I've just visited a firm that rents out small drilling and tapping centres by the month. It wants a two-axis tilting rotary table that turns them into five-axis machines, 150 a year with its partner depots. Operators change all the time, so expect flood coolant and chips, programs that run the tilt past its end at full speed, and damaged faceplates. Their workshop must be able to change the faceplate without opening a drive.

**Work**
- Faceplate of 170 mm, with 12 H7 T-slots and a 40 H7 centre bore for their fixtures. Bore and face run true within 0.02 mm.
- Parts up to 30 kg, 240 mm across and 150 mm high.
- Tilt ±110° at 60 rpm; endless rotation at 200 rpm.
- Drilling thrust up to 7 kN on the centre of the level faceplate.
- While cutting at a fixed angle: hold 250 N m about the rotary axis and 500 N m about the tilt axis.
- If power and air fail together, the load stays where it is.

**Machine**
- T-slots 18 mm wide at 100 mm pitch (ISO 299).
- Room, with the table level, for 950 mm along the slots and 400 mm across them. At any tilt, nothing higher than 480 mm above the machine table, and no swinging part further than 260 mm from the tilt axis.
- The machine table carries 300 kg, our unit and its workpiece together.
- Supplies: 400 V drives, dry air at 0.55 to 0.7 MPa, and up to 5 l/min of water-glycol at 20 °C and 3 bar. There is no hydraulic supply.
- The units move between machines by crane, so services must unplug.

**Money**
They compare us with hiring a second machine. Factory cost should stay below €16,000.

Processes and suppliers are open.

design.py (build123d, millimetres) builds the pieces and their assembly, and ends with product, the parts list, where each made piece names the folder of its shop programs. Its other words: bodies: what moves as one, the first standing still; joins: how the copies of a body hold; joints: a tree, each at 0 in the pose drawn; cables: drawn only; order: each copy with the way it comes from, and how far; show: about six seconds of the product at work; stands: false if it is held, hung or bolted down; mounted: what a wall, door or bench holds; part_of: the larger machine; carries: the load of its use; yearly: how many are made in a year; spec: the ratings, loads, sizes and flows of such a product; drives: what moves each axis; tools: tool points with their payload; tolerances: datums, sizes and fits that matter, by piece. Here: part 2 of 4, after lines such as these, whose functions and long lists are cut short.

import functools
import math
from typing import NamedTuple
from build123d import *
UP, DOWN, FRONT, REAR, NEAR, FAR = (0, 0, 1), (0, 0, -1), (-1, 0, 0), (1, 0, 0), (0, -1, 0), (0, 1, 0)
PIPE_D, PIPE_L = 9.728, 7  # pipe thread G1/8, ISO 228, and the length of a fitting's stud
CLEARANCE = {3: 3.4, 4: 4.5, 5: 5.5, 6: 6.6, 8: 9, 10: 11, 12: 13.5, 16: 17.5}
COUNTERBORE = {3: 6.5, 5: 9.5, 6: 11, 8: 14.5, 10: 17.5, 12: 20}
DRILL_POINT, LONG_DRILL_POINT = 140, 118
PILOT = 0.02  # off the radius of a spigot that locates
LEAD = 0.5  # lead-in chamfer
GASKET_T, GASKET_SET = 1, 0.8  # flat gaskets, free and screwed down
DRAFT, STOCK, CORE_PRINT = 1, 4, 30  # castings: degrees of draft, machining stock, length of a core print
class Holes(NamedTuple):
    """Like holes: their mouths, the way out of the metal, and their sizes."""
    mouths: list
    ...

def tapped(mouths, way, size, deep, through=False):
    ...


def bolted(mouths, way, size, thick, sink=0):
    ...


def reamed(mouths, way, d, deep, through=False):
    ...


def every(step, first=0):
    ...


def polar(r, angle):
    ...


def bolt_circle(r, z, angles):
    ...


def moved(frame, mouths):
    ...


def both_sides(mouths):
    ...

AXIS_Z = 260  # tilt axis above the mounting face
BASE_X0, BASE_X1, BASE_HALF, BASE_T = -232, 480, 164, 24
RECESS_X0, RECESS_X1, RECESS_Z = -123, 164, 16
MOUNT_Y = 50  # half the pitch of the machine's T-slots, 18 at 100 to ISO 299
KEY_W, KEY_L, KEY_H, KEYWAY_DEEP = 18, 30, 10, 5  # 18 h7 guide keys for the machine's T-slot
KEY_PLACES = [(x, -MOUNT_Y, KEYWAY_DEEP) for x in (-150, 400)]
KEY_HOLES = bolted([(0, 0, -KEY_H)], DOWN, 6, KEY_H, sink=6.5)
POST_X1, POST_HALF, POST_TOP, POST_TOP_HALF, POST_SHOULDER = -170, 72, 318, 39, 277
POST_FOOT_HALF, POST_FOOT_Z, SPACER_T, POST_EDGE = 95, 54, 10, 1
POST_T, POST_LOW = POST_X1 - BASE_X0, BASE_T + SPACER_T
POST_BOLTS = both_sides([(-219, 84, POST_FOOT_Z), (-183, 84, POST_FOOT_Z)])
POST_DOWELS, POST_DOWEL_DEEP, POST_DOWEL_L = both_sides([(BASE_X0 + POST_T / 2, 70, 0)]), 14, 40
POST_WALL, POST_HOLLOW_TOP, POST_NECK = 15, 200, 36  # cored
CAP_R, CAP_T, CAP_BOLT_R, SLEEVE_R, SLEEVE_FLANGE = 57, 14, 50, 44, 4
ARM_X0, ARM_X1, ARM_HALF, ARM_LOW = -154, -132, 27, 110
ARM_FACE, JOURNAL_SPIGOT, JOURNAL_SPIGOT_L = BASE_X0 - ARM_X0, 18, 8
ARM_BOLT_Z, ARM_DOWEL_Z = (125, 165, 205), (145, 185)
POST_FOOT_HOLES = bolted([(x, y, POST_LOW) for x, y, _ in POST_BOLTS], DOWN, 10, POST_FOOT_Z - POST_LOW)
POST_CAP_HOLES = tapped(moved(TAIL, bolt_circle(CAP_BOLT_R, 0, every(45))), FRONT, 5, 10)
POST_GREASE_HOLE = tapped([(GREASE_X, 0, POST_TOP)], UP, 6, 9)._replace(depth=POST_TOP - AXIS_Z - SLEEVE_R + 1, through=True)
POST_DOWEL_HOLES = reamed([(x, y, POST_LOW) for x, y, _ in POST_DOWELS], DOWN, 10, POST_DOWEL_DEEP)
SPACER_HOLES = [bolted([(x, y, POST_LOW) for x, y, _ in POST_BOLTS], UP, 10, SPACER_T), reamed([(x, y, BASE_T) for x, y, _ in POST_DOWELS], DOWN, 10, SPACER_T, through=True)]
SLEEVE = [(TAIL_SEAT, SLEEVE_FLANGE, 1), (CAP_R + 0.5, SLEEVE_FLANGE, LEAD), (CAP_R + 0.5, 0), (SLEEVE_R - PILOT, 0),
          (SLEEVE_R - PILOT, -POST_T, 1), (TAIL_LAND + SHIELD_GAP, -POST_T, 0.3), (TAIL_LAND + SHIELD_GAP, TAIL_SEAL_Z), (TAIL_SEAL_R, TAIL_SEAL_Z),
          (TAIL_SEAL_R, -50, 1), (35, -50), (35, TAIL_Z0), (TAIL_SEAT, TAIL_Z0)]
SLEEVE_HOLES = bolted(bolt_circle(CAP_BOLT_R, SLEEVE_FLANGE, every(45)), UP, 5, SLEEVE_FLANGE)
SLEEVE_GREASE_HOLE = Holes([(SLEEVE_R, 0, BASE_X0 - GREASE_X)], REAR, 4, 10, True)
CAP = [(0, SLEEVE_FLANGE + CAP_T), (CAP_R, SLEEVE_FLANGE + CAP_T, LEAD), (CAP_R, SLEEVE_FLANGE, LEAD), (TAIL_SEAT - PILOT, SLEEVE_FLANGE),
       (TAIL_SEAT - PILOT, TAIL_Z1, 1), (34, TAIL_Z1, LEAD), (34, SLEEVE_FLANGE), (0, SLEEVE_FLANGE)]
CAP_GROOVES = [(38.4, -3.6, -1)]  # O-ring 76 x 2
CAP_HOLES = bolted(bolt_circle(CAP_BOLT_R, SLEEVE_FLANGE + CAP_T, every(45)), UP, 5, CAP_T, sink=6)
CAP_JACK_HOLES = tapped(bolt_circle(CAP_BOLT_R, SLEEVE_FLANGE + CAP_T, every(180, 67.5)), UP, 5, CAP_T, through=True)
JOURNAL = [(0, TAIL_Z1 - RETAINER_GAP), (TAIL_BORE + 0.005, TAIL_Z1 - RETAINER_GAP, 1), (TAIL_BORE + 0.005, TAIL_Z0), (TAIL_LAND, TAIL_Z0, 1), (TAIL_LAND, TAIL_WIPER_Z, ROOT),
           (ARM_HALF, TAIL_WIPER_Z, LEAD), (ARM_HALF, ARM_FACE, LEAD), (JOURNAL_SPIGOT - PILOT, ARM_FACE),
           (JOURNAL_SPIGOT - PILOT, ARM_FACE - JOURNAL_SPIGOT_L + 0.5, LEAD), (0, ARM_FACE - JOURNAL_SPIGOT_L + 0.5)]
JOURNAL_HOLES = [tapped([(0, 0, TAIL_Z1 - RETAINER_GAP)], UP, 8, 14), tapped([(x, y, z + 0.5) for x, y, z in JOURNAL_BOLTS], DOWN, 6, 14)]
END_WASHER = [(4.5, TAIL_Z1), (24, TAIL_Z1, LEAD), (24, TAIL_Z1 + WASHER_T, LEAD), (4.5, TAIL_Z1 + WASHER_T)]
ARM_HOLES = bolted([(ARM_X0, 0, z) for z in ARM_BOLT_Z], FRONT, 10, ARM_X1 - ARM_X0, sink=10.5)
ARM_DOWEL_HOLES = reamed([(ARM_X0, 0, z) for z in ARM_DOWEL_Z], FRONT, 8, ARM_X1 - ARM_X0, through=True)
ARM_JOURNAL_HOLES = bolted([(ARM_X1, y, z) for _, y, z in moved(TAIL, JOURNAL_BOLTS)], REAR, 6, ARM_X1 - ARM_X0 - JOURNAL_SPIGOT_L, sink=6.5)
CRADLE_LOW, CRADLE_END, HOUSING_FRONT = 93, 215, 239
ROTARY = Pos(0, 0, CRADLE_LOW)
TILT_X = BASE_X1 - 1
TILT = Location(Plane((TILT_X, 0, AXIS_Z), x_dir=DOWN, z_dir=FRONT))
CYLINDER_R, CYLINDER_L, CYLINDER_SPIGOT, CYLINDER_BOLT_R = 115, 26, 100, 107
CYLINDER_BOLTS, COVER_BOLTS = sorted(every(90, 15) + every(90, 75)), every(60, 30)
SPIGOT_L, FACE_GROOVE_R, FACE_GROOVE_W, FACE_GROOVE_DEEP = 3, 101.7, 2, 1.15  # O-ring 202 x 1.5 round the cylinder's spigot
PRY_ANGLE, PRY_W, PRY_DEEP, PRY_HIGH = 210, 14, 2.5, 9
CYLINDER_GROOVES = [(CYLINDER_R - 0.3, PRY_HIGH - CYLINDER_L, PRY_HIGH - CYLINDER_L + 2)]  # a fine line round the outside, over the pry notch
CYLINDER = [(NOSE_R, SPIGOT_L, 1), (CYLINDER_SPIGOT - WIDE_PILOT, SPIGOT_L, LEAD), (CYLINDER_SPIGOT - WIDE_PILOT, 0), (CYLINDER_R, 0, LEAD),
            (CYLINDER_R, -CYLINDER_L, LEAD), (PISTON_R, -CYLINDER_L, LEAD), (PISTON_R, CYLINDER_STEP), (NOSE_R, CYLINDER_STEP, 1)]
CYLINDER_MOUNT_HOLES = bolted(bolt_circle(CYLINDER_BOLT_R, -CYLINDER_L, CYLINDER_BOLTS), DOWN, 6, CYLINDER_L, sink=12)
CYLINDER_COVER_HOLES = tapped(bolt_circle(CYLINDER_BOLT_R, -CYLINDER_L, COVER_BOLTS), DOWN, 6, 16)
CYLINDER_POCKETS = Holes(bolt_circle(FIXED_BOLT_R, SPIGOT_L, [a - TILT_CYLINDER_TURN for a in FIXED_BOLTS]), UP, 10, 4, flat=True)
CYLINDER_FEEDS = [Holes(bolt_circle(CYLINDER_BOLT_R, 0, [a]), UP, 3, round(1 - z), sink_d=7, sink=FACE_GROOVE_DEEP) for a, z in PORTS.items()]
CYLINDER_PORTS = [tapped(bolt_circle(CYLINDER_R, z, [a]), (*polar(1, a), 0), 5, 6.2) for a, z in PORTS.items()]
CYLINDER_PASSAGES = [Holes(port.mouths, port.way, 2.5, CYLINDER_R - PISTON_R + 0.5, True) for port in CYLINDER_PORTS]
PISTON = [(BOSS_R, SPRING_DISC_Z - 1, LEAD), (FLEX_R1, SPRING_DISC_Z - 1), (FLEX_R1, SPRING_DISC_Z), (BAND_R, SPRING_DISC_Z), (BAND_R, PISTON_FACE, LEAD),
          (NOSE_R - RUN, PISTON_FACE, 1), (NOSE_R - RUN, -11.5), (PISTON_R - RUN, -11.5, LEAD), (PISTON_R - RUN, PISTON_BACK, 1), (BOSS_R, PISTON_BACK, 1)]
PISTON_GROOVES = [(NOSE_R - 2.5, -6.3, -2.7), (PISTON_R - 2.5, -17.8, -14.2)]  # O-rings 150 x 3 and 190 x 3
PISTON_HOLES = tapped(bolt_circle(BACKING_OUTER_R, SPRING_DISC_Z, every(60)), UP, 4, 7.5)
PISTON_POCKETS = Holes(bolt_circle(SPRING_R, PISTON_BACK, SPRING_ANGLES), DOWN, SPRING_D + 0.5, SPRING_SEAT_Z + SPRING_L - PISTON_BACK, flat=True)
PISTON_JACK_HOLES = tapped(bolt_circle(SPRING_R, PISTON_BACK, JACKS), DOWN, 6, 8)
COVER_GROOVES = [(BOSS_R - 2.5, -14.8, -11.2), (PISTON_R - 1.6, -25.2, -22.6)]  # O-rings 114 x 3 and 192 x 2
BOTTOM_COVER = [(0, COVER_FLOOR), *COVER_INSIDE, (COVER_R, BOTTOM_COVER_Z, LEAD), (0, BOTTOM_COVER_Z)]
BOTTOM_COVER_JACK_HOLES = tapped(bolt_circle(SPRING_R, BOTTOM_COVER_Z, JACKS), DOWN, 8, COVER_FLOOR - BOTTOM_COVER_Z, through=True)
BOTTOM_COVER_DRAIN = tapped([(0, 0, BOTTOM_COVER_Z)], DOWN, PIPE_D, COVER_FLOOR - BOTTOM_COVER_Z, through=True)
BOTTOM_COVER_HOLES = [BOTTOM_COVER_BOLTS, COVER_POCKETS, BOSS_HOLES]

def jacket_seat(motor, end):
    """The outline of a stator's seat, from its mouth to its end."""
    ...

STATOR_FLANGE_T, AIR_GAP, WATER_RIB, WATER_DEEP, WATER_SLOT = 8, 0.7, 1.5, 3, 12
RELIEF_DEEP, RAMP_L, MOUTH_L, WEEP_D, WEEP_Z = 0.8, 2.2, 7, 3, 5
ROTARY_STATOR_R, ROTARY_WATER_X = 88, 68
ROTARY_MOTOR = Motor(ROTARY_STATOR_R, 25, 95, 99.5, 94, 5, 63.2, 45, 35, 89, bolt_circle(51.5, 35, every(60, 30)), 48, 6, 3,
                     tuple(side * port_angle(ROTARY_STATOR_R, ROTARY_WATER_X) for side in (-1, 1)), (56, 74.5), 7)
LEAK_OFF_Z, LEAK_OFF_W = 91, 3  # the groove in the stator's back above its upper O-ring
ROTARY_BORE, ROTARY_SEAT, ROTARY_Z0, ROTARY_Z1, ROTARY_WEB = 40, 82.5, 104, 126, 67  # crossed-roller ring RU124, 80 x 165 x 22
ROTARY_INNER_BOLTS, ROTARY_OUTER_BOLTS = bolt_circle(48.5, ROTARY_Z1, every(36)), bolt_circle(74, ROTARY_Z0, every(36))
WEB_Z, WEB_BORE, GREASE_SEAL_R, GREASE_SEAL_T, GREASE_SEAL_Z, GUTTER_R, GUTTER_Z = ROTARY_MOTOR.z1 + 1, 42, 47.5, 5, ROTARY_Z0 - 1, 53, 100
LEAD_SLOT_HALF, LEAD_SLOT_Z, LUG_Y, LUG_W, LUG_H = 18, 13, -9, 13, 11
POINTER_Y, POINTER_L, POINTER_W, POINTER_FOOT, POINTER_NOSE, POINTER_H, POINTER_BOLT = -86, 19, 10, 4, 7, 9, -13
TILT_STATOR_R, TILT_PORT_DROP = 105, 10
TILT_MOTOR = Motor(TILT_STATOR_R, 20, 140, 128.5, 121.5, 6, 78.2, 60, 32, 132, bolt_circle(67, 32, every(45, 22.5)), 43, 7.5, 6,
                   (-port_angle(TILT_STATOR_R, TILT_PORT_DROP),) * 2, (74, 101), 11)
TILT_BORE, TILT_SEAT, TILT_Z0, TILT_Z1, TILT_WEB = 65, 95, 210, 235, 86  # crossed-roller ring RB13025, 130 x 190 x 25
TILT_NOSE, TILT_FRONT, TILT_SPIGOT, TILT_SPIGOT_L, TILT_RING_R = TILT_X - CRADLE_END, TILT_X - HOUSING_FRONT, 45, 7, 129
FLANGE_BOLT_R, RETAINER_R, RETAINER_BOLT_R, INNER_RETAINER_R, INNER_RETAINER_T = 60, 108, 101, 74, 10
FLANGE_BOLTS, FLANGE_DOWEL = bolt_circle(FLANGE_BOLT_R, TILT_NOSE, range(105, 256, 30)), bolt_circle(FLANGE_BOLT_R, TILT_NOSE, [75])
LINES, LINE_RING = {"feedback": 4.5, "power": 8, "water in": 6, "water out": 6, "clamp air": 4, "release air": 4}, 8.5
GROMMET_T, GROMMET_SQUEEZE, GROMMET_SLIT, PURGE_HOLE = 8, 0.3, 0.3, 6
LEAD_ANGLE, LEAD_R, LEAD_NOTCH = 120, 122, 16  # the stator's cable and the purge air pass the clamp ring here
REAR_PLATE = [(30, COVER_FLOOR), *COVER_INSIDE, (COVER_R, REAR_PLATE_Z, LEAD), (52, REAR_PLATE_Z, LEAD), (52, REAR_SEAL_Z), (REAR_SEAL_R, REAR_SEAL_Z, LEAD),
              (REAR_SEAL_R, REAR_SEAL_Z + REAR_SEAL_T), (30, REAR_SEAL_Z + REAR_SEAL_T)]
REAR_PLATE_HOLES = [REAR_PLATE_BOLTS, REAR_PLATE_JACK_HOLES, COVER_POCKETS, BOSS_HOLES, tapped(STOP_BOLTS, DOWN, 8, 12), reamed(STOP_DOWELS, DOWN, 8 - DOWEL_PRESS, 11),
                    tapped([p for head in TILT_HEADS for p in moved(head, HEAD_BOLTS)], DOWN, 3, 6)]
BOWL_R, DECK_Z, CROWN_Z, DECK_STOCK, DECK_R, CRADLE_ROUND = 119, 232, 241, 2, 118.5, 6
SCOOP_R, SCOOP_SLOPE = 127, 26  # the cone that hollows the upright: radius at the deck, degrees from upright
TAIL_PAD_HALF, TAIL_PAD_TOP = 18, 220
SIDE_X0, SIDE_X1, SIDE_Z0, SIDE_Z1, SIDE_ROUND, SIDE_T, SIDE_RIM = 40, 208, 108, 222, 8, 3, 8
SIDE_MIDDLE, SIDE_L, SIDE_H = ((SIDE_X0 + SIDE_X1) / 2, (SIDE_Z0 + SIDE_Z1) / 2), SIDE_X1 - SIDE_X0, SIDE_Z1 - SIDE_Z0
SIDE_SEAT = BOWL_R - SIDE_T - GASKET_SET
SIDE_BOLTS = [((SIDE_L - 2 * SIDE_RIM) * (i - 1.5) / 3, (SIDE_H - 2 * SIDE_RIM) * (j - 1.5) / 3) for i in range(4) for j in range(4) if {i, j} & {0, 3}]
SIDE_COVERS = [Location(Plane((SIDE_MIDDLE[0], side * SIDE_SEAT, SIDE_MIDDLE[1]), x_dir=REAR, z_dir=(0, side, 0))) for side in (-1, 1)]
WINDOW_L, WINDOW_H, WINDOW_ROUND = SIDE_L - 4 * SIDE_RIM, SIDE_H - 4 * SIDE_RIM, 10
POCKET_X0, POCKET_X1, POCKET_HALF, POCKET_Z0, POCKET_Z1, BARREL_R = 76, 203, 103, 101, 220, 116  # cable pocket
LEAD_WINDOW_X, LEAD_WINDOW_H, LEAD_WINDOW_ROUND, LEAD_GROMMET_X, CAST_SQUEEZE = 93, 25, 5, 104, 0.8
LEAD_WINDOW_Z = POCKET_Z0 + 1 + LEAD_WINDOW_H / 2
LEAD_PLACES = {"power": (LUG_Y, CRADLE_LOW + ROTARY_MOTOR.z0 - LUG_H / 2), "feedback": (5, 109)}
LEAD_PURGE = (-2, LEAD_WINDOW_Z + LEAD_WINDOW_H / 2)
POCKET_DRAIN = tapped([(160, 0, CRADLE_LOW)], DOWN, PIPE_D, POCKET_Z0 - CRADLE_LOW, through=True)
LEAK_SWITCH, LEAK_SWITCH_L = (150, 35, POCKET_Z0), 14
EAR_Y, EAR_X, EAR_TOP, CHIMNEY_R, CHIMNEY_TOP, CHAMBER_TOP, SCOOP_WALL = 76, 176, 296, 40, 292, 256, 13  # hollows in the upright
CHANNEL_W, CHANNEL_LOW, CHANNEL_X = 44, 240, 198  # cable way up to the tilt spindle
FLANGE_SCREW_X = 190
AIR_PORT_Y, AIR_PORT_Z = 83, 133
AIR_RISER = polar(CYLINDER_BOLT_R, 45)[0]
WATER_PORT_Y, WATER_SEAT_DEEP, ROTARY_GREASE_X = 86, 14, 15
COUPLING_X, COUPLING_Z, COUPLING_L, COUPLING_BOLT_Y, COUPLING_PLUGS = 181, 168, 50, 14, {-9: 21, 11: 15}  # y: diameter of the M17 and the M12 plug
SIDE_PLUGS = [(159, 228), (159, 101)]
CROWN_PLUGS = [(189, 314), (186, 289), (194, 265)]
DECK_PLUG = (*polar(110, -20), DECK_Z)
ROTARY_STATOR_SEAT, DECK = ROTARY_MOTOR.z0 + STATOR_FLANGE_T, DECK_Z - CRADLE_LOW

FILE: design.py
CRADLE_BORE = [(0, 0), (CYLINDER_SPIGOT + LEAD, 0), (CYLINDER_SPIGOT, LEAD), (CYLINDER_SPIGOT, ROTARY_STATOR_SEAT), *jacket_seat(ROTARY_MOTOR, WEB_Z),
               (WEB_BORE, WEB_Z), (WEB_BORE, GREASE_SEAL_Z - GREASE_SEAL_T), (GREASE_SEAL_R, GREASE_SEAL_Z - GREASE_SEAL_T), (GREASE_SEAL_R, GREASE_SEAL_Z, LEAD),
               (GUTTER_R, GREASE_SEAL_Z), (GUTTER_R, GUTTER_Z), (ROTARY_WEB, GUTTER_Z), (ROTARY_WEB, ROTARY_Z0), (ROTARY_SEAT, ROTARY_Z0),
               (ROTARY_SEAT, DECK, LEAD), (DECK_R, DECK), (DECK_R, DECK + 8), (0, DECK + 8)]
CRADLE_RECESS = [(0, TILT_NOSE), (TILT_SPIGOT + LEAD, TILT_NOSE), (TILT_SPIGOT, TILT_NOSE + LEAD), (TILT_SPIGOT, TILT_NOSE + TILT_SPIGOT_L + 1),
                 (0, TILT_NOSE + TILT_SPIGOT_L + 1)]


def scoop_x(y, z):
    return math.sqrt((SCOOP_R + (z - DECK_Z) * math.tan(math.radians(SCOOP_SLOPE))) ** 2 - y * y)


def crown_y(z):
    return math.sqrt(BOWL_R ** 2 - (z - CROWN_Z) ** 2)


CRADLE_SINKS = [Holes([(round(scoop_x(abs(y) + 9, z - 9)), y, z)], FRONT, COUNTERBORE[10], FLANGE_SCREW_X - round(scoop_x(abs(y) + 9, z - 9)), flat=True)
                for _, y, z in moved(TILT, FLANGE_BOLTS)]
COUPLING_HOLES = bolted(both_sides([(CRADLE_END, COUPLING_BOLT_Y, COUPLING_Z)]), REAR, 5, CRADLE_END - POCKET_X1)
CRADLE_END_HOLES = [bolted(moved(TILT, FLANGE_BOLTS), REAR, 10, CRADLE_END - FLANGE_SCREW_X), reamed(moved(TILT, FLANGE_DOWEL), REAR, 10, 14), COUPLING_HOLES]
CRADLE_TAIL_HOLES = [tapped([(ARM_X1, 0, z) for z in ARM_BOLT_Z], FRONT, 10, 21), reamed([(ARM_X1, 0, z) for z in ARM_DOWEL_Z], FRONT, 8, 14)]
CRADLE_TOP_HOLES = [tapped(moved(ROTARY, ROTARY_OUTER_BOLTS), UP, 5, ROTARY_Z0 - WEB_Z, through=True), tapped([DECK_PLUG], UP, 8, 10),
                    tapped([(0, POINTER_Y + POINTER_BOLT, DECK_Z)], UP, 4, 8)]
CRADLE_LOW_HOLES = [tapped(moved(ROTARY, bolt_circle(CYLINDER_BOLT_R, 0, CYLINDER_BOLTS)), DOWN, 6, 13),
                    tapped(moved(ROTARY, bolt_circle(ROTARY_MOTOR.bolt_r, ROTARY_MOTOR.z0 + STATOR_FLANGE_T, every(30, 15))), DOWN, 5, 13),
                    Holes(both_sides([(AIR_RISER, AIR_RISER, CRADLE_LOW)]), DOWN, 4, AIR_PORT_Z - CRADLE_LOW),
                    POCKET_DRAIN, tapped([(*LEAK_SWITCH[:2], CRADLE_LOW)], DOWN, 5, POCKET_Z0 - CRADLE_LOW, through=True)]
AIR_SEATS = [Holes([(AIR_RISER, side * (AIR_PORT_Y + 12), AIR_PORT_Z)], (0, side, 0), 12, 12, flat=True) for side in (-1, 1)]
AIR_PORTS = [tapped([(AIR_RISER, side * AIR_PORT_Y, AIR_PORT_Z)], (0, side, 0), 5, 5.5)._replace(depth=10) for side in (-1, 1)]
WATER_PORTS = [tapped([(ROTARY_WATER_X, side * WATER_PORT_Y, CRADLE_LOW + z)], (0, side, 0), PIPE_D, PIPE_L + 2) for side, z in zip((-1, 1), ROTARY_MOTOR.port_z)]
WATER_SEATS = [Holes([tuple(Vector(port.mouths[0]) + Vector(port.way) * WATER_SEAT_DEEP)], port.way, 16, WATER_SEAT_DEEP, flat=True) for port in WATER_PORTS]
WATER_PASSAGES = [Holes(port.mouths, port.way, 5, 34, True) for port in WATER_PORTS]
CRADLE_GREASE_HOLE = tapped([(ROTARY_GREASE_X, BOWL_R, CRADLE_LOW + (ROTARY_Z0 + ROTARY_Z1) / 2)], FAR, 6, 8)._replace(depth=BOWL_R - ROTARY_SEAT + 2.5, through=True)
# The outlets behind the stator's two O-rings and from the grease gutter: x, z, diameter and the radius that each reaches
WEEPS = [(8, ROTARY_STATOR_SEAT + WEEP_Z, WEEP_D, ROTARY_MOTOR.r - 1), (24, LEAK_OFF_Z, WEEP_D, ROTARY_MOTOR.r - 1), (8, GUTTER_Z, 4, ROTARY_WEB - 3)]
WEEP_PORTS = tapped([(x, BOWL_R, CRADLE_LOW + z) for x, z, _, _ in WEEPS], FAR, 6, 8)
WEEP_PASSAGES = [Holes([mouth], FAR, d, round(BOWL_R - math.sqrt(r * r - x * x))) for mouth, (x, _, d, r) in zip(WEEP_PORTS.mouths, WEEPS)]
SIDE_HOLES = [tapped(moved(place, [(x, y, 0) for x, y in SIDE_BOLTS]), way, 4, 7.5) for place, way in zip(SIDE_COVERS, (NEAR, FAR))]
SIDE_PLUG_HOLES = tapped([(x, -BOWL_R, z) for x, z in SIDE_PLUGS], NEAR, 8, 10)
CROWN_PLUG_SINKS = [Holes([(x, -round(crown_y(z - 6)) - 1, z)], NEAR, 11, round(crown_y(z - 6)) + 2 - round(crown_y(z + 6)), flat=True) for x, z in CROWN_PLUGS]
CROWN_PLUG_HOLES = [tapped([(x, y + sink.depth, z) for x, y, z in sink.mouths], NEAR, 8, 10) for sink in CROWN_PLUG_SINKS]
CRADLE_NEAR_HOLES, CRADLE_FAR_HOLES = zip(SIDE_HOLES, AIR_SEATS, AIR_PORTS, WATER_SEATS, WATER_PORTS, WATER_PASSAGES)
CRADLE_NEAR_HOLES += SIDE_PLUG_HOLES, *CROWN_PLUG_SINKS, *CROWN_PLUG_HOLES
CRADLE_FAR_HOLES += CRADLE_GREASE_HOLE, WEEP_PORTS

# ---------------------------------------------------------------- tilt housing
BODY_R, FLANGE_X, HOUSING_ROUND, NOTCH_ROUND, RIM_ROUND, FRONT_EDGE = 123, 427, 6, 8, 3, 1.5
FOOT_X, FOOT_Z, FOOT_ROUND, NOTCH_X, NOTCH_Z = 238, 52, 10, 278, 130
SEAT_Z, SEAT_Y, SEAT_X, SEAT_HIGH, SEAT_ROUND = 47, 68, 270, 24, 6  # milled seats of the two front screws
PAD_X, PAD_Z, PAD_R = 278, 395, 16
CHAMBER_R, CHAMBER_X, STATOR_SEAT_X = 112, 290, 331
HOUSING_REAR, TILT_STATOR_SEAT = TILT_X - BASE_X1, TILT_MOTOR.z0 + STATOR_FLANGE_T
HOUSING_BORE = [(0, HOUSING_REAR), (TILT_RING_R + LEAD, HOUSING_REAR), (TILT_RING_R, HOUSING_REAR + LEAD), (TILT_RING_R, TILT_STATOR_SEAT),
                *jacket_seat(TILT_MOTOR, TILT_X - STATOR_SEAT_X + 4), (TILT_WEB, TILT_X - STATOR_SEAT_X + 4), (TILT_WEB, TILT_Z0),
                (TILT_SEAT, TILT_Z0), (TILT_SEAT, TILT_FRONT - LEAD), (TILT_SEAT + LEAD, TILT_FRONT), (0, TILT_FRONT)]
CAVITY_X0, CAVITY_X1, CAVITY_STEP, CAVITY_HALF, CAVITY_TOP, CAVITY_ROUND = 290, 469, 436, 112, 180, 8  # cored foot
REAR_BARREL_R = TILT_RING_R + 12
REAR_MOUNT_X, DOOR_W, DOOR_H = 464, 38, 80  # two doors in the rear wall let bolt and key reach the base's last two mounting holes, and drain the foot
# The housing floats on its screws until its bearing's seat is clocked square to the guide keys. Only then are the dowel holes drilled and reamed, from below
# through base and foot
FOOT_BOLTS, FOOT_DOWELS, FOOT_DOWEL_DEEP = both_sides([(254, 122, BASE_T)]), both_sides([(254, 89, BASE_T)]), 16
REAR_BOLTS = both_sides([(453, 126, BASE_T)])
LABEL_L, LABEL_H, LABEL_T = 66, 32, 0.8
LABEL = Location(Plane((294, -BODY_R, 244), x_dir=REAR, z_dir=NEAR))
LABEL_RIVETS = [(i * (LABEL_L / 2 - 3), j * (LABEL_H / 2 - 3), 0) for i in (-1, 1) for j in (-1, 1)]

# ---------------------------------------------------------------- rear cover
HOOD_R, HOOD_T, HOOD_X1, HOOD_LOW, HOOD_BOLT_X = 146, 1.5, 592, 135, 521
FRAME_T, FRAME_LOW, FRAME_OPENING, FRAME_BOLT_R, COLLAR_L = 4, 116, 135, 155, 48
STRIP_W, STRIP_T, STRIP_SET = 20, 3, 2  # sponge strip over the collar and round the floor, free and squeezed
FLOOR_T, BACK_T, HOOD_SPACER_D = 8, 3, 7
FRAME_SEAT, COLLAR_R, FLOOR_Z, FLOOR_X1 = BASE_X1 + GASKET_SET, HOOD_R - HOOD_T - STRIP_SET, HOOD_LOW + FLOOR_T, HOOD_X1 - BACK_T - STRIP_SET
FRAME_X = FRAME_SEAT + FRAME_T
FRAME_BOLTS = [(y, AXIS_Z + z) for y, z in (polar(FRAME_BOLT_R, a) for a in range(0, 181, 36))] + [(side * FRAME_BOLT_R, 140) for side in (-1, 1)]
HOOD_BOLTS = [((HOOD_BOLT_X, side * HOOD_R, z), (0, side, 0)) for side in (-1, 1) for z in (157, 205, 252)]
HOOD_BOLTS += [((HOOD_BOLT_X, polar(HOOD_R, a)[0], AXIS_Z + polar(HOOD_R, a)[1]), (0, *polar(1, a))) for a in (22, 158)]
HOOD_HOLES = [bolted([p], way, 4, HOOD_T + 0.1) for p, way in HOOD_BOLTS]
STRIP_HOLES = [Holes([p], way, HOOD_SPACER_D, HOOD_R - COLLAR_R + 0.1, True) for p, way in HOOD_BOLTS]
COLLAR_HOLES = [tapped([tuple(Vector(p) - Vector(way) * (HOOD_R - COLLAR_R))], way, 4, FRAME_T + 0.1, through=True) for p, way in HOOD_BOLTS]

FRONT_ROW, BACK_ROW, POWER_HOLE, SIGNAL_HOLE, GLAND_HOLE = 540, 572, 20, 16, 12  # M23 and M17 receptacles, and glands through which the water hoses pass unbroken
POWER_PLACES = [(FRONT_ROW, -121, HOOD_LOW), (BACK_ROW - 3, -81, HOOD_LOW)]
SIGNAL_PLACES = [(FRONT_ROW, -88, HOOD_LOW), (BACK_ROW, -54, HOOD_LOW), (BACK_ROW, -30, HOOD_LOW)]
GLAND_PLACES, GLAND_THREAD_L, GLAND_L, PANEL_NUT_T = [(BACK_ROW, -107, HOOD_LOW), (BACK_ROW, -127, HOOD_LOW)], 14, 18, 4
FLOOR_DRAINS = tapped(both_sides([(505, 70, HOOD_LOW)]), DOWN, PIPE_D, FLOOR_T, through=True)
SOCKET_THREAD_L, SOCKET_GLAND_L, EARTH_PLACE, LUG_T, LUG_L = 16, 10, (518, -LEAD_R, FLOOR_Z), 2, 14

# Valve manifold. Supply and exhaust run low, under the middle ports of both valves. Each of the four working ports leads into a gallery of its own,
# which carries a push-in outlet and a pressure switch: clamp at -y, release at +y; the tilt valve's two lie outside, beyond cross drillings
MANIFOLD = Pos(554, 104, FLOOR_Z + GASKET_SET)
MANIFOLD_L, MANIFOLD_W, MANIFOLD_H, AIR_HOLE = 62, 66, 26, 22
VALVE_X, OUTLET_X, SWITCH_X, INLET_X, INLET_Y = (-23, -7), 7, 19, 12, 7
WORK_Y, WORK_Z, FEED_Y, FEED_Z, VALVE_PORT_D = (25, 10), 18, 3.5, 10, 3
VALVE_L, VALVE_W, VALVE_H, COIL_L, SWITCH_L, OUTLET_L = 40, 15, 24, 12, 26, 14
VALVE_PLACES, VALVE_BOLTS = [Pos(x, 0, MANIFOLD_H) for x in VALVE_X], [(side * 4.5, -side * 17, 0) for side in (-1, 1)]
AIR_INLETS, MANIFOLD_BOLTS = [(INLET_X, -INLET_Y, 0), (-INLET_X, INLET_Y, 0)], both_sides([(-25, 26, 0), (25, 26, 0)])


def gallery(mouths, way, length):
    return tapped(mouths, way, 5, 6.2)._replace(depth=length, point=LONG_DRILL_POINT)


OUTLET_HOLES, SWITCH_HOLES = [tapped(both_sides([(x, y, MANIFOLD_H) for y in WORK_Y]), UP, 5, 5.2) for x in (OUTLET_X, SWITCH_X)]
MANIFOLD_TOP_HOLES = [OUTLET_HOLES, SWITCH_HOLES, tapped([p for valve in VALVE_PLACES for p in moved(valve, VALVE_BOLTS)], UP, 3, 7),
                      *[Holes(both_sides([(x, y, MANIFOLD_H) for x in VALVE_X]), UP, VALVE_PORT_D, MANIFOLD_H - z) for y, z in ((WORK_Y[1], WORK_Z), (FEED_Y, FEED_Z))]]
MANIFOLD_LOW_HOLES = [tapped(AIR_INLETS, DOWN, PIPE_D, PIPE_L + 2), tapped(MANIFOLD_BOLTS, DOWN, 5, 8.5)]
SUPPLY_GALLERY = gallery([(-MANIFOLD_L / 2, -FEED_Y, FEED_Z)], FRONT, MANIFOLD_L / 2 + INLET_X)  # the purge orifice sits in its mouth
PLUGGED_GALLERIES = [gallery([(-MANIFOLD_L / 2, FEED_Y, FEED_Z)], FRONT, MANIFOLD_L / 2 + VALVE_X[1]),
                     gallery(both_sides([(-MANIFOLD_L / 2, WORK_Y[0], WORK_Z)]), FRONT, MANIFOLD_L / 2 + SWITCH_X),
                     gallery(both_sides([(MANIFOLD_L / 2, WORK_Y[1], WORK_Z)]), REAR, MANIFOLD_L / 2 - VALVE_X[1]),
                     *[gallery([(VALVE_X[0], side * MANIFOLD_W / 2, WORK_Z)], (0, side, 0), MANIFOLD_W / 2 - WORK_Y[1]) for side in (-1, 1)]]

BOARD_L, BOARD_W, BOARD_T, STANDOFF_L, PLUG_PITCH, PLUG_ROW = 86, 52, 1.6, 8, 9, 17
BOARD = Pos(559, 26, FLOOR_Z + STANDOFF_L) * Rot(Z=-90)
BOARD_BOLTS = [(i * (BOARD_L / 2 - 4), j * (BOARD_W / 2 - 4), 0) for i in (-1, 1) for j in (-1, 1)]
SWITCHES, VALVES = ("tilt clamped", "rotary clamped", "rotary released", "tilt released"), ("rotary valve", "tilt valve")
GUARDS = ("overtravel", "leak")
BOARD_PLUGS = {**{name: ((k - 3.5) * PLUG_PITCH, PLUG_ROW) for k, name in enumerate(SWITCHES + VALVES + GUARDS)}, "machine": (-1.25, 4)}
FLOOR_BOLTS = bolted([(x, y, HOOD_LOW) for x, y, _ in moved(MANIFOLD, MANIFOLD_BOLTS)], DOWN, 5, FLOOR_T)
FLOOR_HOLES = [FLOOR_BOLTS, FLOOR_DRAINS, tapped([EARTH_PLACE], UP, 4, FLOOR_T, through=True),
               tapped([(x, y, FLOOR_Z) for x, y, _ in moved(BOARD, BOARD_BOLTS)], UP, 3, FLOOR_T, through=True)]

HOUSING_FOOT_HOLES = [bolted(FOOT_BOLTS, DOWN, 16, SEAT_Z - BASE_T), reamed(FOOT_DOWELS, DOWN, 12, SEAT_Z - BASE_T, through=True), tapped(REAR_BOLTS, DOWN, 12, 22)]
HOUSING_PLUG_HOLES = tapped([(HOUSING_FRONT, 0, AXIS_Z + 115), (HOUSING_FRONT, -112, 150)], FRONT, 8, 10)
PLUG_SPOT_FACE = Holes(HOUSING_PLUG_HOLES.mouths[1:], FRONT, COUNTERBORE[8], 0.5, flat=True)
HOUSING_FRONT_HOLES = [tapped(moved(TILT, bolt_circle(RETAINER_BOLT_R, TILT_FRONT, every(30))), FRONT, 5, 10), HOUSING_PLUG_HOLES, PLUG_SPOT_FACE]
HOUSING_REAR_HOLES = [tapped(moved(TILT, bolt_circle(TILT_MOTOR.bolt_r, TILT_MOTOR.z0 + STATOR_FLANGE_T, every(30, 15))), REAR, 6, 11.5),
                      tapped([(BASE_X1, y, z) for y, z in FRAME_BOLTS], REAR, 5, 11)]
BLEED_HOLE, BLEED_SINK = tapped([(TILT_X - TILT_MOTOR.port_z[1], 0, PAD_Z)], UP, 10, 17), 3  # over the relief of the water's outlet
HOUSING_TOP_HOLES = [tapped([(PAD_X + 2, 0, PAD_Z)], UP, 12, 24), BLEED_HOLE]  # the first is for a DIN 580 eye bolt
HOUSING_DRAIN = tapped([(308, 0, AXIS_Z - BODY_R)], DOWN, PIPE_D, BODY_R - CHAMBER_R + 0.2, through=True)  # from the chamber before the stator
HOUSING_PASSAGES = [Holes(BLEED_HOLE.mouths, UP, WEEP_D, PAD_Z - AXIS_Z - TILT_STATOR_R, True),
                    Holes([(TILT_X - TILT_STATOR_SEAT - WEEP_Z, 0, AXIS_Z - REAR_BARREL_R)], DOWN, WEEP_D, REAR_BARREL_R - TILT_STATOR_R, True)]  # bleed and weep
HOUSING_SIDE_HOLES = [Holes(moved(LABEL, LABEL_RIVETS), NEAR, 2, 6), Holes([(x, -BASE_HALF, z) for x in (435, 471) for z in (236, 252)], NEAR, 3, 6)]
TILT_WATER_PORTS = tapped([(TILT_X - z, BODY_R, AXIS_Z - TILT_PORT_DROP) for z in TILT_MOTOR.port_z], FAR, PIPE_D, PIPE_L + 2)._replace(
    depth=BODY_R - TILT_STATOR_R + 1.5, through=True)
HOUSING_GREASE_HOLE = tapped([(TILT_X - (TILT_Z0 + TILT_Z1) / 2, BODY_R, AXIS_Z - TILT_PORT_DROP)], FAR, 6, 8)._replace(
    depth=BODY_R - TILT_SEAT + 1.5, through=True)
HOUSING_FAR_HOLES = [TILT_WATER_PORTS, HOUSING_GREASE_HOLE]

BASE_MOUNT_HOLES = [bolted(both_sides([(x, MOUNT_Y, RECESS_Z) for x in (-59, 103)]), UP, 12, RECESS_Z, sink=7),
                    bolted(both_sides([(x, MOUNT_Y, BASE_T) for x in (188, REAR_MOUNT_X)]), UP, 12, BASE_T, sink=13)]  # M12 bolts into T-nuts for the machine's slots
BASE_TOP_HOLES = [*BASE_MOUNT_HOLES, tapped([(x, y, BASE_T) for x, y, _ in POST_BOLTS], UP, 10, BASE_T, through=True),
                  tapped(FOOT_BOLTS, UP, 16, BASE_T, through=True),
                  tapped(both_sides([(22, 151, RECESS_Z)]), UP, 10, RECESS_Z, through=True), tapped([(5, -119, RECESS_Z)], UP, 5, 8)]
BASE_REAR_BOLTS = bolted([(x, y, 0) for x, y, _ in REAR_BOLTS], DOWN, 12, BASE_T, sink=13)
BASE_LOW_HOLES = [BASE_REAR_BOLTS, tapped(KEY_PLACES, DOWN, 6, 11), reamed([(x, y, 0) for x, y, _ in FOOT_DOWELS], DOWN, 12, BASE_T, through=True),
                  reamed(POST_DOWELS, DOWN, 10, BASE_T, through=True)]
BASE_EYE_HOLES = tapped(both_sides([(-200, 130, BASE_T)]), UP, 10, BASE_T, through=True)  # for upright DIN 580 eye bolts, beside the tail post


# ================================================================ sketches and features
def chamfered(corners):
    """A turned outline of (r, z) or (r, z, chamfer) corners, with its chamfers drawn in."""
    points = []
    for before, here, after in zip(corners[-1:] + corners[:-1], corners, corners[1:] + corners[:1]):
        if len(here) == 2:
            points.append(here)
            continue
        for other in (before, after):
            step = here[2] / math.dist(here[:2], other[:2])
            points.append((here[0] + (other[0] - here[0]) * step, here[1] + (other[1] - here[1]) * step))
    return points


def half_section(corners, grooves=()):
    """The sketch of a turned piece; a groove is (root radius, z from, z to)."""
    with BuildSketch(Plane.XZ) as section:
        Polygon(*chamfered(corners), align=None)
        for root, z0, z1 in grooves:
            with Locations((root, z0)):
                Rectangle(3, z1 - z0, align=(Align.MIN, Align.MIN), mode=Mode.SUBTRACT)
    return section.sketch


def ring_section(r0, r1, z0, z1, edge=0):
    return half_section([(r, z, edge) if edge and r else (r, z) for r, z in ((r0, z0), (r1, z0), (r1, z1), (r0, z1))])


def hole_section(h):
    r = h.d / 2
    if h.thread:
        mouth = [(h.thread / 2, 0), (h.thread / 2, -h.thread_depth)] + [(r, -h.thread_depth)] * (h.depth > h.thread_depth)
    elif h.cone:
        mouth = [(h.sink_d / 2, 0), (r, r - h.sink_d / 2)]
    elif h.sink:
        mouth = [(h.sink_d / 2, 0), (h.sink_d / 2, -h.sink), (r, -h.sink)]
    else:
        mouth = [(r + 0.3, 0), (r, -0.3)] if h.ream else [(r, 0)]
    point = 0 if h.through or h.flat else r / math.tan(math.radians(h.point / 2))
    return half_section([(0, 0), *mouth, *[(r, -h.depth)] * (h.depth > h.thread_depth), (0, -h.depth - point)])


def seats(holes, lift=0):
    """Where the heads of the screws in these holes bear."""
    return [Location(Plane(Vector(p) + Vector(holes.way) * (lift - holes.sink), z_dir=holes.way)) for p in holes.mouths]


def drill(*groups):
    for holes in groups:
        cutter = revolve(hole_section(holes), Axis.Z, mode=Mode.PRIVATE)
        with Locations(*seats(holes, holes.sink)):
            add(cutter, mode=Mode.SUBTRACT)


def arch(r, low, centre=AXIS_Z):
    """A round crown on upright sides, across y and z."""
    with BuildSketch() as outline:
        with BuildLine():
            Polyline((-r, centre), (-r, low), (r, low), (r, centre))
            ThreePointArc((r, centre), (0, centre + r), (-r, centre))
        make_face()
    return outline.sketch


def arc(r, start, end):
    """The middle line of a curved slot."""
    with BuildLine() as line:
        CenterArc((0, 0), r, start, end - start)
    return line.edge()


def across(x):
    return Plane.YZ.offset(x)


def annulus(r0, r1, holes=(), d=0):
    with BuildSketch() as outline:
        Circle(r1)
        Circle(r0, mode=Mode.SUBTRACT)
        if holes:
            with Locations(*[p[:2] for p in holes]):
                Circle(d / 2, mode=Mode.SUBTRACT)
    return outline.sketch


# ================================================================ base and tail support
def make_base_plate():
    with BuildPart() as plate:
        with Locations((BASE_X0, 0, 0)):
            Box(BASE_X1 - BASE_X0, 2 * BASE_HALF, BASE_T, align=(Align.MIN, Align.CENTER, Align.MIN))
        chamfer(plate.edges().filter_by(Plane.XY), LEAD)
        with Locations((RECESS_X0, 0, RECESS_Z)):
            Box(RECESS_X1 - RECESS_X0, 2 * BASE_HALF, BASE_T, align=(Align.MIN, Align.CENTER, Align.MIN), mode=Mode.SUBTRACT)
        with BuildSketch():
            with Locations(*[p[:2] for p in KEY_PLACES]):
                SlotCenterToCenter(KEY_L, KEY_W)
        extrude(amount=KEYWAY_DEEP, mode=Mode.SUBTRACT)
        drill(*BASE_TOP_HOLES, *BASE_LOW_HOLES, BASE_EYE_HOLES)
    return plate.part


def make_guide_key():
    with BuildPart() as key:
        with BuildSketch():
            RectangleRounded(KEY_L, KEY_W - PILOT, 1)
        extrude(amount=-KEY_H)
        chamfer(key.edges().filter_by(Plane.XY), LEAD)
        drill(KEY_HOLES)
    return key.part


def post_outline():
    half = [(POST_FOOT_HALF, POST_LOW), (POST_FOOT_HALF, POST_FOOT_Z), (POST_HALF, POST_FOOT_Z), (POST_HALF, POST_SHOULDER), (POST_TOP_HALF, POST_TOP)]
    with BuildSketch() as outline:
        Polygon(*half, *[(-y, z) for y, z in reversed(half)], align=None)
    return outline.sketch


def post_hollow(low=POST_LOW - 1):
    """The room that a core leaves in the post, open downwards and into the bore."""
    with BuildPart() as hollow:
        with BuildSketch(across(BASE_X0 + POST_WALL)) as section:
            for half, top in ((POST_HALF - POST_WALL, POST_HOLLOW_TOP), (POST_NECK / 2, AXIS_Z)):
                with Locations((0, low)):
                    Rectangle(2 * half, top - low, align=(Align.CENTER, Align.MIN))
            fillet(section.vertices().group_by(Axis.Y)[1], 8)
        extrude(amount=POST_T - 2 * POST_WALL)
        fillet([e for e in hollow.edges().filter_by(Plane.YZ) if low + 1 < e.center().Z < AXIS_Z - 1], 5)
    return hollow.part


def make_tail_post():
    with BuildPart() as post:
        extrude(across(BASE_X0) * post_outline(), amount=POST_T)
        with BuildSketch(across(BASE_X0)):
            with Locations((0, AXIS_Z)):
                Circle(SLEEVE_R)
        extrude(amount=POST_T, mode=Mode.SUBTRACT)
        chamfer(post.edges().filter_by(Plane.YZ), POST_EDGE)
        add(post_hollow(), mode=Mode.SUBTRACT)
        drill(POST_FOOT_HOLES, POST_DOWEL_HOLES, POST_CAP_HOLES, POST_GREASE_HOLE)
    return post.part


def make_tail_spacer():
    with BuildPart() as spacer:
        with Locations((BASE_X0, 0, BASE_T)):
            Box(POST_T, 2 * POST_FOOT_HALF, SPACER_T, align=(Align.MIN, Align.CENTER, Align.MIN))
        drill(*SPACER_HOLES)
    return spacer.part


def make_tail_sleeve():
    with BuildPart() as sleeve:
        revolve(half_section(SLEEVE), Axis.Z)
        drill(SLEEVE_HOLES, SLEEVE_GREASE_HOLE)
    return sleeve.part


def make_tail_cap():
    with BuildPart() as cap:
        revolve(half_section(CAP, CAP_GROOVES), Axis.Z)
        drill(CAP_HOLES, CAP_JACK_HOLES)
    return cap.part

def make_tail_journal():
    with BuildPart() as journal:
        revolve(half_section(JOURNAL), Axis.Z)
        drill(*JOURNAL_HOLES)
    return journal.part


def make_end_washer():
    with BuildPart() as washer:
        revolve(half_section(END_WASHER), Axis.Z)
    return washer.part


def make_tail_arm():
    with BuildPart() as arm:
        extrude(across(ARM_X0) * arch(ARM_HALF, ARM_LOW), amount=ARM_X1 - ARM_X0)
        with BuildSketch(across(ARM_X0)):
            with Locations((0, AXIS_Z)):
                Circle(JOURNAL_SPIGOT)
        extrude(amount=JOURNAL_SPIGOT_L, mode=Mode.SUBTRACT)
        chamfer(arm.edges().group_by(Axis.X)[0] + arm.edges().group_by(Axis.X)[-1], LEAD)
        drill(ARM_HOLES, ARM_DOWEL_HOLES, ARM_JOURNAL_HOLES)
    return arm.part


# ================================================================ the two castings, parted in their plane of symmetry
@functools.cache
def housing_body():
    """The outside of the tilt housing as cast."""
    rise = BASE_HALF * math.tan(math.radians(DRAFT))
    with BuildPart() as notch:
        with BuildSketch(across(FOOT_X - 10)):
            Polygon((-BASE_HALF, BASE_T), (BASE_HALF, BASE_T), (BASE_HALF, NOTCH_Z), (0, NOTCH_Z - rise), (-BASE_HALF, NOTCH_Z), align=None)
        extrude(amount=60)
        with BuildSketch():
            Polygon((0, -BASE_HALF), (NOTCH_X, -BASE_HALF), (NOTCH_X - rise, 0), (NOTCH_X, BASE_HALF), (0, BASE_HALF), align=None)
        extrude(amount=NOTCH_Z, mode=Mode.INTERSECT)
        fillet([e for e in notch.edges() if e.center().X > NOTCH_X - rise and e.center().Z > NOTCH_Z - rise], HOUSING_ROUND)
    with BuildPart() as foot:
        with BuildSketch(across(FOOT_X - 10)):
            Polygon((0, BASE_T), (BASE_HALF, BASE_T), (BASE_HALF, FOOT_Z), (0, FOOT_Z + rise), align=None)
        extrude(amount=BASE_X1 - FOOT_X)
        with BuildSketch() as plan:
            Polygon((BASE_X1, 0), (BASE_X1, BASE_HALF), (FOOT_X, BASE_HALF), (FOOT_X - rise, 0), align=None)
            fillet(plan.vertices().group_by(Axis.X)[1], FOOT_ROUND)
        extrude(amount=NOTCH_Z, mode=Mode.INTERSECT)
        fillet([e for e in foot.edges() if (e @ 0.5).Z > FOOT_Z - 1 and (e @ 0.5).Y > 1 and (e @ 0.5).X < FLANGE_X], RIM_ROUND)
        mirror(about=Plane.XZ)
    with BuildPart() as flange:
        loft([across(FLANGE_X - 3) * arch(BODY_R - 5, BASE_T), across(FLANGE_X) * arch(BASE_HALF, BASE_T)], ruled=True)
        extrude(across(FLANGE_X) * arch(BASE_HALF, BASE_T), amount=BASE_X1 - FLANGE_X)
        fillet([e for e in flange.edges() if abs((e @ 0.5).X - FLANGE_X) < 0.01 and (e @ 0.5).Z > BASE_T + 1], RIM_ROUND)
    with BuildPart() as pad:
        for z, r in ((PAD_Z - 18, PAD_R + 5), (PAD_Z, PAD_R)):
            with BuildSketch(Plane.XY.offset(z)):
                SlotCenterPoint(((PAD_X + FLANGE_X + 20) / 2, 0), (PAD_X, 0), 2 * r)
        loft(ruled=True)
        fillet(pad.edges().group_by(Axis.Z)[-1], RIM_ROUND)
    with BuildPart() as body:
        extrude(across(HOUSING_FRONT) * arch(BODY_R, BASE_T), amount=BASE_X1 - HOUSING_FRONT)
        add(notch.part, mode=Mode.SUBTRACT)
        fillet([e for e in body.edges() if abs(abs(e.center().Y) - BODY_R) < 0.01 and e.center().X < NOTCH_X and BASE_T + 1 < e.center().Z < NOTCH_Z + 1], NOTCH_ROUND)
        for feature in (pad, flange, foot):
            add(feature.part)

        def in_a_corner(edge):
            x, y, z = edge @ 0.5
            on_body = abs(math.hypot(y, max(z - AXIS_Z, 0)) - BODY_R) < 0.01
            at_pad = z > AXIS_Z and abs(y) < PAD_R + 6
            along_foot = FOOT_Z < z < FOOT_Z + rise and NOTCH_X - 4 < x < FLANGE_X and 1 < abs(y) < BASE_HALF - 5
            along_flange = FLANGE_X - 3 < x < FLANGE_X - 0.5 and z > FOOT_Z + rise and (on_body or at_pad)
            return along_foot or along_flange or (on_body and at_pad and HOUSING_FRONT + 1 < x < FLANGE_X)

        fillet(body.edges().filter_by(in_a_corner), HOUSING_ROUND)
    return body.part


@functools.cache
def housing_cavity(low=BASE_T - 1):
    """The room that a core leaves in the housing's foot, open downwards."""
    with BuildPart() as cavity:
        for x1, barrel in ((CAVITY_STEP, BODY_R), (CAVITY_X1, REAR_BARREL_R)):
            with BuildPart() as room:
                with BuildSketch(across(CAVITY_X0)) as section:
                    with Locations((0, low)):
                        Rectangle(2 * CAVITY_HALF, (CAVITY_TOP if barrel == BODY_R else CAVITY_TOP - 30) - low, align=(Align.CENTER, Align.MIN))
                    with Locations((0, AXIS_Z)):
                        Circle(barrel, mode=Mode.SUBTRACT)
                    fillet(section.vertices().group_by(Axis.Y)[-1], CAVITY_ROUND)
                extrude(amount=x1 - CAVITY_X0)
                fillet([e for e in room.edges().filter_by(Plane.YZ) if e.center().Z > low + 1], CAVITY_ROUND - 3)
    return cavity.part


@functools.cache
def housing_core():
    """The bore as cast: a chamber between the seats, which keep their stock."""
    z_rear, z_flange, z_seat, z_chamber = TILT_X - BASE_X1, TILT_MOTOR.z0 + STATOR_FLANGE_T, TILT_X - STATOR_SEAT_X, TILT_X - CHAMBER_X
    with BuildPart() as core:
        with BuildSketch(Plane(TILT * Plane.XZ.location)) as section:
            Polygon((0, z_rear - CORE_PRINT), (TILT_RING_R - STOCK, z_rear - CORE_PRINT), (TILT_RING_R - STOCK, z_flange - STOCK), (TILT_MOTOR.r - STOCK, z_flange - STOCK),
                    (TILT_MOTOR.r - STOCK, z_seat - 12), (CHAMBER_R, z_seat + 4), (CHAMBER_R, z_chamber), (TILT_WEB - STOCK, z_chamber), (TILT_WEB - STOCK, TILT_Z0 + STOCK),
                    (TILT_SEAT - STOCK, TILT_Z0 + STOCK), (TILT_SEAT - STOCK, TILT_FRONT + CORE_PRINT), (0, TILT_FRONT + CORE_PRINT), align=None)
            fillet([v for v in section.vertices() if v.X > 0 and z_rear < v.Y < TILT_FRONT], 4)
        revolve(axis=Axis((0, 0, AXIS_Z), REAR))
    return core.part


def seat_section():
    """The milled seats of the two front screws, across y and z."""
    with BuildSketch() as section:
        with Locations(*[(side * (SEAT_Y + BASE_HALF), SEAT_Z + SEAT_HIGH / 2) for side in (-1, 1)]):
            RectangleRounded(2 * BASE_HALF, SEAT_HIGH, SEAT_ROUND)
    return section.sketch


def front_face(housing):
    return housing.faces().filter_by(Plane.YZ).sort_by_distance((HOUSING_FRONT, 0, AXIS_Z))[0]


def make_tilt_housing():
    with BuildPart() as housing:
        add(housing_body())
        chamfer(front_face(housing.part).edges(), FRONT_EDGE)
        add([housing_cavity(), housing_core()], mode=Mode.SUBTRACT)
        revolve(TILT * half_section(HOUSING_BORE), Axis((0, 0, AXIS_Z), REAR), mode=Mode.SUBTRACT)
        extrude(across(SEAT_X) * seat_section(), amount=-40, mode=Mode.SUBTRACT)
        with BuildSketch(across(CAVITY_X1 - 1)):
            with Locations((-MOUNT_Y, 0), (MOUNT_Y, 0)):
                add(arch(DOOR_W / 2, 0, BASE_T + DOOR_H - DOOR_W / 2))
        extrude(amount=BASE_X1 - CAVITY_X1 + 1, mode=Mode.SUBTRACT)
        drill(*HOUSING_FOOT_HOLES, *HOUSING_FRONT_HOLES, *HOUSING_REAR_HOLES, *HOUSING_TOP_HOLES, *HOUSING_SIDE_HOLES, *HOUSING_FAR_HOLES, HOUSING_DRAIN, *HOUSING_PASSAGES)
    return housing.part


def make_rating_plate():
    with BuildPart() as plate:
        with BuildSketch():
            RectangleRounded(LABEL_L, LABEL_H, 1.5)
            with Locations(*LABEL_RIVETS):
                Circle(1.1, mode=Mode.SUBTRACT)
        extrude(amount=LABEL_T)
    return plate.part


@functools.cache
def cradle_body():
    """The outside of the cradle as cast: bowl and upright, hollowed by a cone about the rotary axis."""
    high = CROWN_Z + BOWL_R + 10
    with BuildPart() as body:
        with BuildSketch(Plane.XY.offset(CRADLE_LOW)):
            Circle(BOWL_R)
            Rectangle(CRADLE_END, 2 * BOWL_R, align=(Align.MIN, Align.CENTER))
        extrude(amount=high - CRADLE_LOW)
        extrude(across(-2 * BOWL_R) * arch(BOWL_R, CRADLE_LOW, CROWN_Z), amount=4 * BOWL_R + CRADLE_END, mode=Mode.INTERSECT)
        with BuildSketch(Plane.XZ) as scoop:
            Polygon(*[(r, z) for z in (DECK_Z + DECK_STOCK, high) for r in (0, scoop_x(0, z))[::1 if z < high else -1]], align=None)
            fillet(scoop.vertices().group_by(Axis.Y)[0].sort_by(Axis.X)[-1], CRADLE_ROUND)
        revolve(axis=Axis.Z, mode=Mode.SUBTRACT)

        def on_rim(edge):
            x, y, z = edge @ 0.5
            return z > DECK_Z and x < CRADLE_END - 1 and abs(z - CROWN_Z) > 0.01 and abs(math.hypot(min(x, 0), y, max(z - CROWN_Z, 0)) - BOWL_R) < 0.01

        fillet(body.edges().filter_by(on_rim), CRADLE_ROUND)
        for x, grow in ((ARM_X1, 0), (5 - BOWL_R, 1)):
            with BuildSketch(across(x)):
                with Locations((0, (ARM_LOW + TAIL_PAD_TOP) / 2)):
                    SlotOverall(TAIL_PAD_TOP - ARM_LOW + 2 * grow, 2 * (TAIL_PAD_HALF + grow), rotation=90)
        loft(ruled=True)
        fillet([e for e in body.edges() if abs(math.hypot((e @ 0.5).X, (e @ 0.5).Y) - BOWL_R) < 0.01 and (e @ 0.5).X < 5 - BOWL_R
                and ARM_LOW - 2 < (e @ 0.5).Z < TAIL_PAD_TOP + 2], 3)
    return body.part


def upright_hollow():
    """The cable pocket goes on up behind the scoop: inside the ring of flange screws, and on both sides of it."""
    low = POCKET_Z1 - 20
    with BuildPart() as hollow:
        with BuildSketch(across(POCKET_X0)) as section:
            add(arch(POCKET_HALF - 1, low, CROWN_Z))
            with Locations((0, CHAMBER_TOP)):
                Rectangle(2 * EAR_Y, BOWL_R, align=(Align.CENTER, Align.MIN), mode=Mode.SUBTRACT)
            with Locations((0, EAR_TOP)):
                Rectangle(2 * BOWL_R, BOWL_R, align=(Align.CENTER, Align.MIN), mode=Mode.SUBTRACT)
            fillet([v for v in section.vertices() if v.Y > CHAMBER_TOP - 1], 4)
        extrude(amount=EAR_X - POCKET_X0)
        fillet([e for e in hollow.edges().group_by(Axis.X)[-1] if e.center().Z > low + 1], 3)
        with BuildSketch(across(POCKET_X0)):
            with Locations((0, (low + CHIMNEY_TOP) / 2)):
                RectangleRounded(2 * CHIMNEY_R, CHIMNEY_TOP - low, CHIMNEY_R - 10)
        extrude(amount=POCKET_X1 - 3 - POCKET_X0)
        fillet(hollow.edges().group_by(Axis.X)[-1], 3)
        revolve(half_section([(0, low), *[(scoop_x(0, z) + SCOOP_WALL, z) for z in (low, EAR_TOP)], (0, EAR_TOP)]), Axis.Z, mode=Mode.SUBTRACT)
    return hollow.part


def lead_window(grow=0):
    with BuildSketch() as outline:
        with Locations((0, LEAD_WINDOW_Z)):
            RectangleRounded(2 * (LEAD_SLOT_HALF + grow), LEAD_WINDOW_H + 2 * grow, LEAD_WINDOW_ROUND + grow)
    return outline.sketch


@functools.cache
def cradle_core():
    """The bore as cast, the cable pocket with its two windows, and the way between them."""
    z_flange, z_web = CRADLE_LOW + ROTARY_MOTOR.z0 + STATOR_FLANGE_T - STOCK, CRADLE_LOW + WEB_Z - STOCK
    with BuildPart() as core:
        with Locations((POCKET_X0, 0, POCKET_Z0)):
            Box(POCKET_X1 - POCKET_X0, 2 * POCKET_HALF, POCKET_Z1 - POCKET_Z0, align=(Align.MIN, Align.CENTER, Align.MIN))
        fillet(core.edges(), 6)
        with BuildSketch(Plane.XZ):
            with Locations(SIDE_MIDDLE):
                RectangleRounded(WINDOW_L, WINDOW_H, WINDOW_ROUND)
        extrude(amount=BOWL_R + CORE_PRINT, both=True)
        Cylinder(BARREL_R, 2 * AXIS_Z, mode=Mode.SUBTRACT)
        add(upright_hollow())
        extrude(across(LEAD_WINDOW_X) * lead_window(), amount=BARREL_R - LEAD_WINDOW_X + 5)
        with BuildSketch(Plane.XZ) as section:
            Polygon((0, CRADLE_LOW - CORE_PRINT), (CYLINDER_SPIGOT - STOCK, CRADLE_LOW - CORE_PRINT), (CYLINDER_SPIGOT - STOCK, z_flange), (ROTARY_MOTOR.r - STOCK, z_flange),
                    (ROTARY_MOTOR.r - STOCK, z_web), (WEB_BORE - STOCK, z_web), (WEB_BORE - STOCK, CRADLE_LOW + ROTARY_Z0 + STOCK),
                    (ROTARY_SEAT - STOCK, CRADLE_LOW + ROTARY_Z0 + STOCK), (ROTARY_SEAT - STOCK, DECK_Z + 10), (0, DECK_Z + 10), align=None)
            fillet([v for v in section.vertices() if v.X > 0 and CRADLE_LOW < v.Y < DECK_Z], 4)
        revolve(axis=Axis.Z)
    return core.part


def channel_section():
    with BuildSketch() as section:
        SlotCenterPoint((0, (AXIS_Z + CHANNEL_LOW) / 2), (0, AXIS_Z), CHANNEL_W)
    return section.sketch


def make_cradle():
    with BuildPart() as cradle:
        add(cradle_body())
        add(cradle_core(), mode=Mode.SUBTRACT)
        revolve(ROTARY * half_section(CRADLE_BORE), Axis.Z, mode=Mode.SUBTRACT)
        revolve(TILT * half_section(CRADLE_RECESS), Axis((0, 0, AXIS_Z), REAR), mode=Mode.SUBTRACT)
        extrude(across(CHANNEL_X) * channel_section(), amount=CRADLE_END - CHANNEL_X, mode=Mode.SUBTRACT)
        with BuildSketch(*[Plane(place) for place in SIDE_COVERS]):
            RectangleRounded(SIDE_L + 1, SIDE_H + 1, SIDE_ROUND + 0.5)
        extrude(amount=BOWL_R - SIDE_SEAT + 1, mode=Mode.SUBTRACT)
        drill(*CRADLE_SINKS, *CRADLE_END_HOLES, *CRADLE_TAIL_HOLES, *CRADLE_TOP_HOLES, *CRADLE_LOW_HOLES, *CRADLE_NEAR_HOLES, *CRADLE_FAR_HOLES, *WEEP_PASSAGES)
    return cradle.part


def make_lead_grommet():
    """Both leads are laid in from above, through slits that the window presses shut; purge air passes by a notch in the top edge."""
    with BuildPart() as grommet:
        with BuildSketch(across(LEAD_GROMMET_X)):
            add(lead_window(CAST_SQUEEZE))
            for name, centre in LEAD_PLACES.items():
                with Locations(centre):
                    Circle(LINES[name] / 2, mode=Mode.SUBTRACT)
                    Rectangle(GROMMET_SLIT, LEAD_WINDOW_H, align=(Align.CENTER, Align.MIN), mode=Mode.SUBTRACT)
            with Locations(LEAD_PURGE):
                Circle(PURGE_HOLE / 2, mode=Mode.SUBTRACT)
        extrude(amount=GROMMET_T)
    return grommet.part


def side_outline(window=False):
    with BuildSketch() as outline:
        RectangleRounded(SIDE_L, SIDE_H, SIDE_ROUND)
        if window:
            RectangleRounded(WINDOW_L, WINDOW_H, WINDOW_ROUND, mode=Mode.SUBTRACT)
        with Locations(*SIDE_BOLTS):
            Circle(CLEARANCE[4] / 2, mode=Mode.SUBTRACT)
    return outline.sketch


def make_side_cover():
    with BuildPart() as cover:
        extrude(side_outline(), amount=SIDE_T)
    return cover.part


def make_side_gasket():
    with BuildPart() as gasket:
        extrude(side_outline(window=True), amount=GASKET_T)
    return gasket.part


# ================================================================ clamps
def pry_notch():
    with BuildSketch() as outline:
        with Locations(Rot(Z=PRY_ANGLE) * Pos(CYLINDER_R - PRY_DEEP + 5, 0)):
            RectangleRounded(10, PRY_W, 2.5)
    return outline.sketch


def make_clamp_cylinder():
    with BuildPart() as cylinder:
        revolve(half_section(CYLINDER, CYLINDER_GROOVES), Axis.Z)
        extrude(annulus(FACE_GROOVE_R - FACE_GROOVE_W / 2, FACE_GROOVE_R + FACE_GROOVE_W / 2), amount=-FACE_GROOVE_DEEP, mode=Mode.SUBTRACT)
        extrude(Plane.XY.offset(-CYLINDER_L) * pry_notch(), amount=PRY_HIGH, mode=Mode.SUBTRACT)
        drill(CYLINDER_MOUNT_HOLES, CYLINDER_COVER_HOLES, CYLINDER_POCKETS, *CYLINDER_FEEDS, *CYLINDER_PORTS, *CYLINDER_PASSAGES)
    return cylinder.part


def make_piston():
    with BuildPart() as piston:
        revolve(half_section(PISTON, PISTON_GROOVES), Axis.Z)
        drill(PISTON_HOLES, PISTON_POCKETS, PISTON_JACK_HOLES)
    return piston.part


def make_bottom_cover():
    with BuildPart() as cover:
        revolve(half_section(BOTTOM_COVER, COVER_GROOVES), Axis.Z)
        drill(*BOTTOM_COVER_HOLES, BOTTOM_COVER_JACK_HOLES, BOTTOM_COVER_DRAIN)
    return cover.part


def make_rear_plate():
    with BuildPart() as plate:
        revolve(half_section(REAR_PLATE, COVER_GROOVES), Axis.Z)
        drill(*REAR_PLATE_HOLES)
    return plate.part
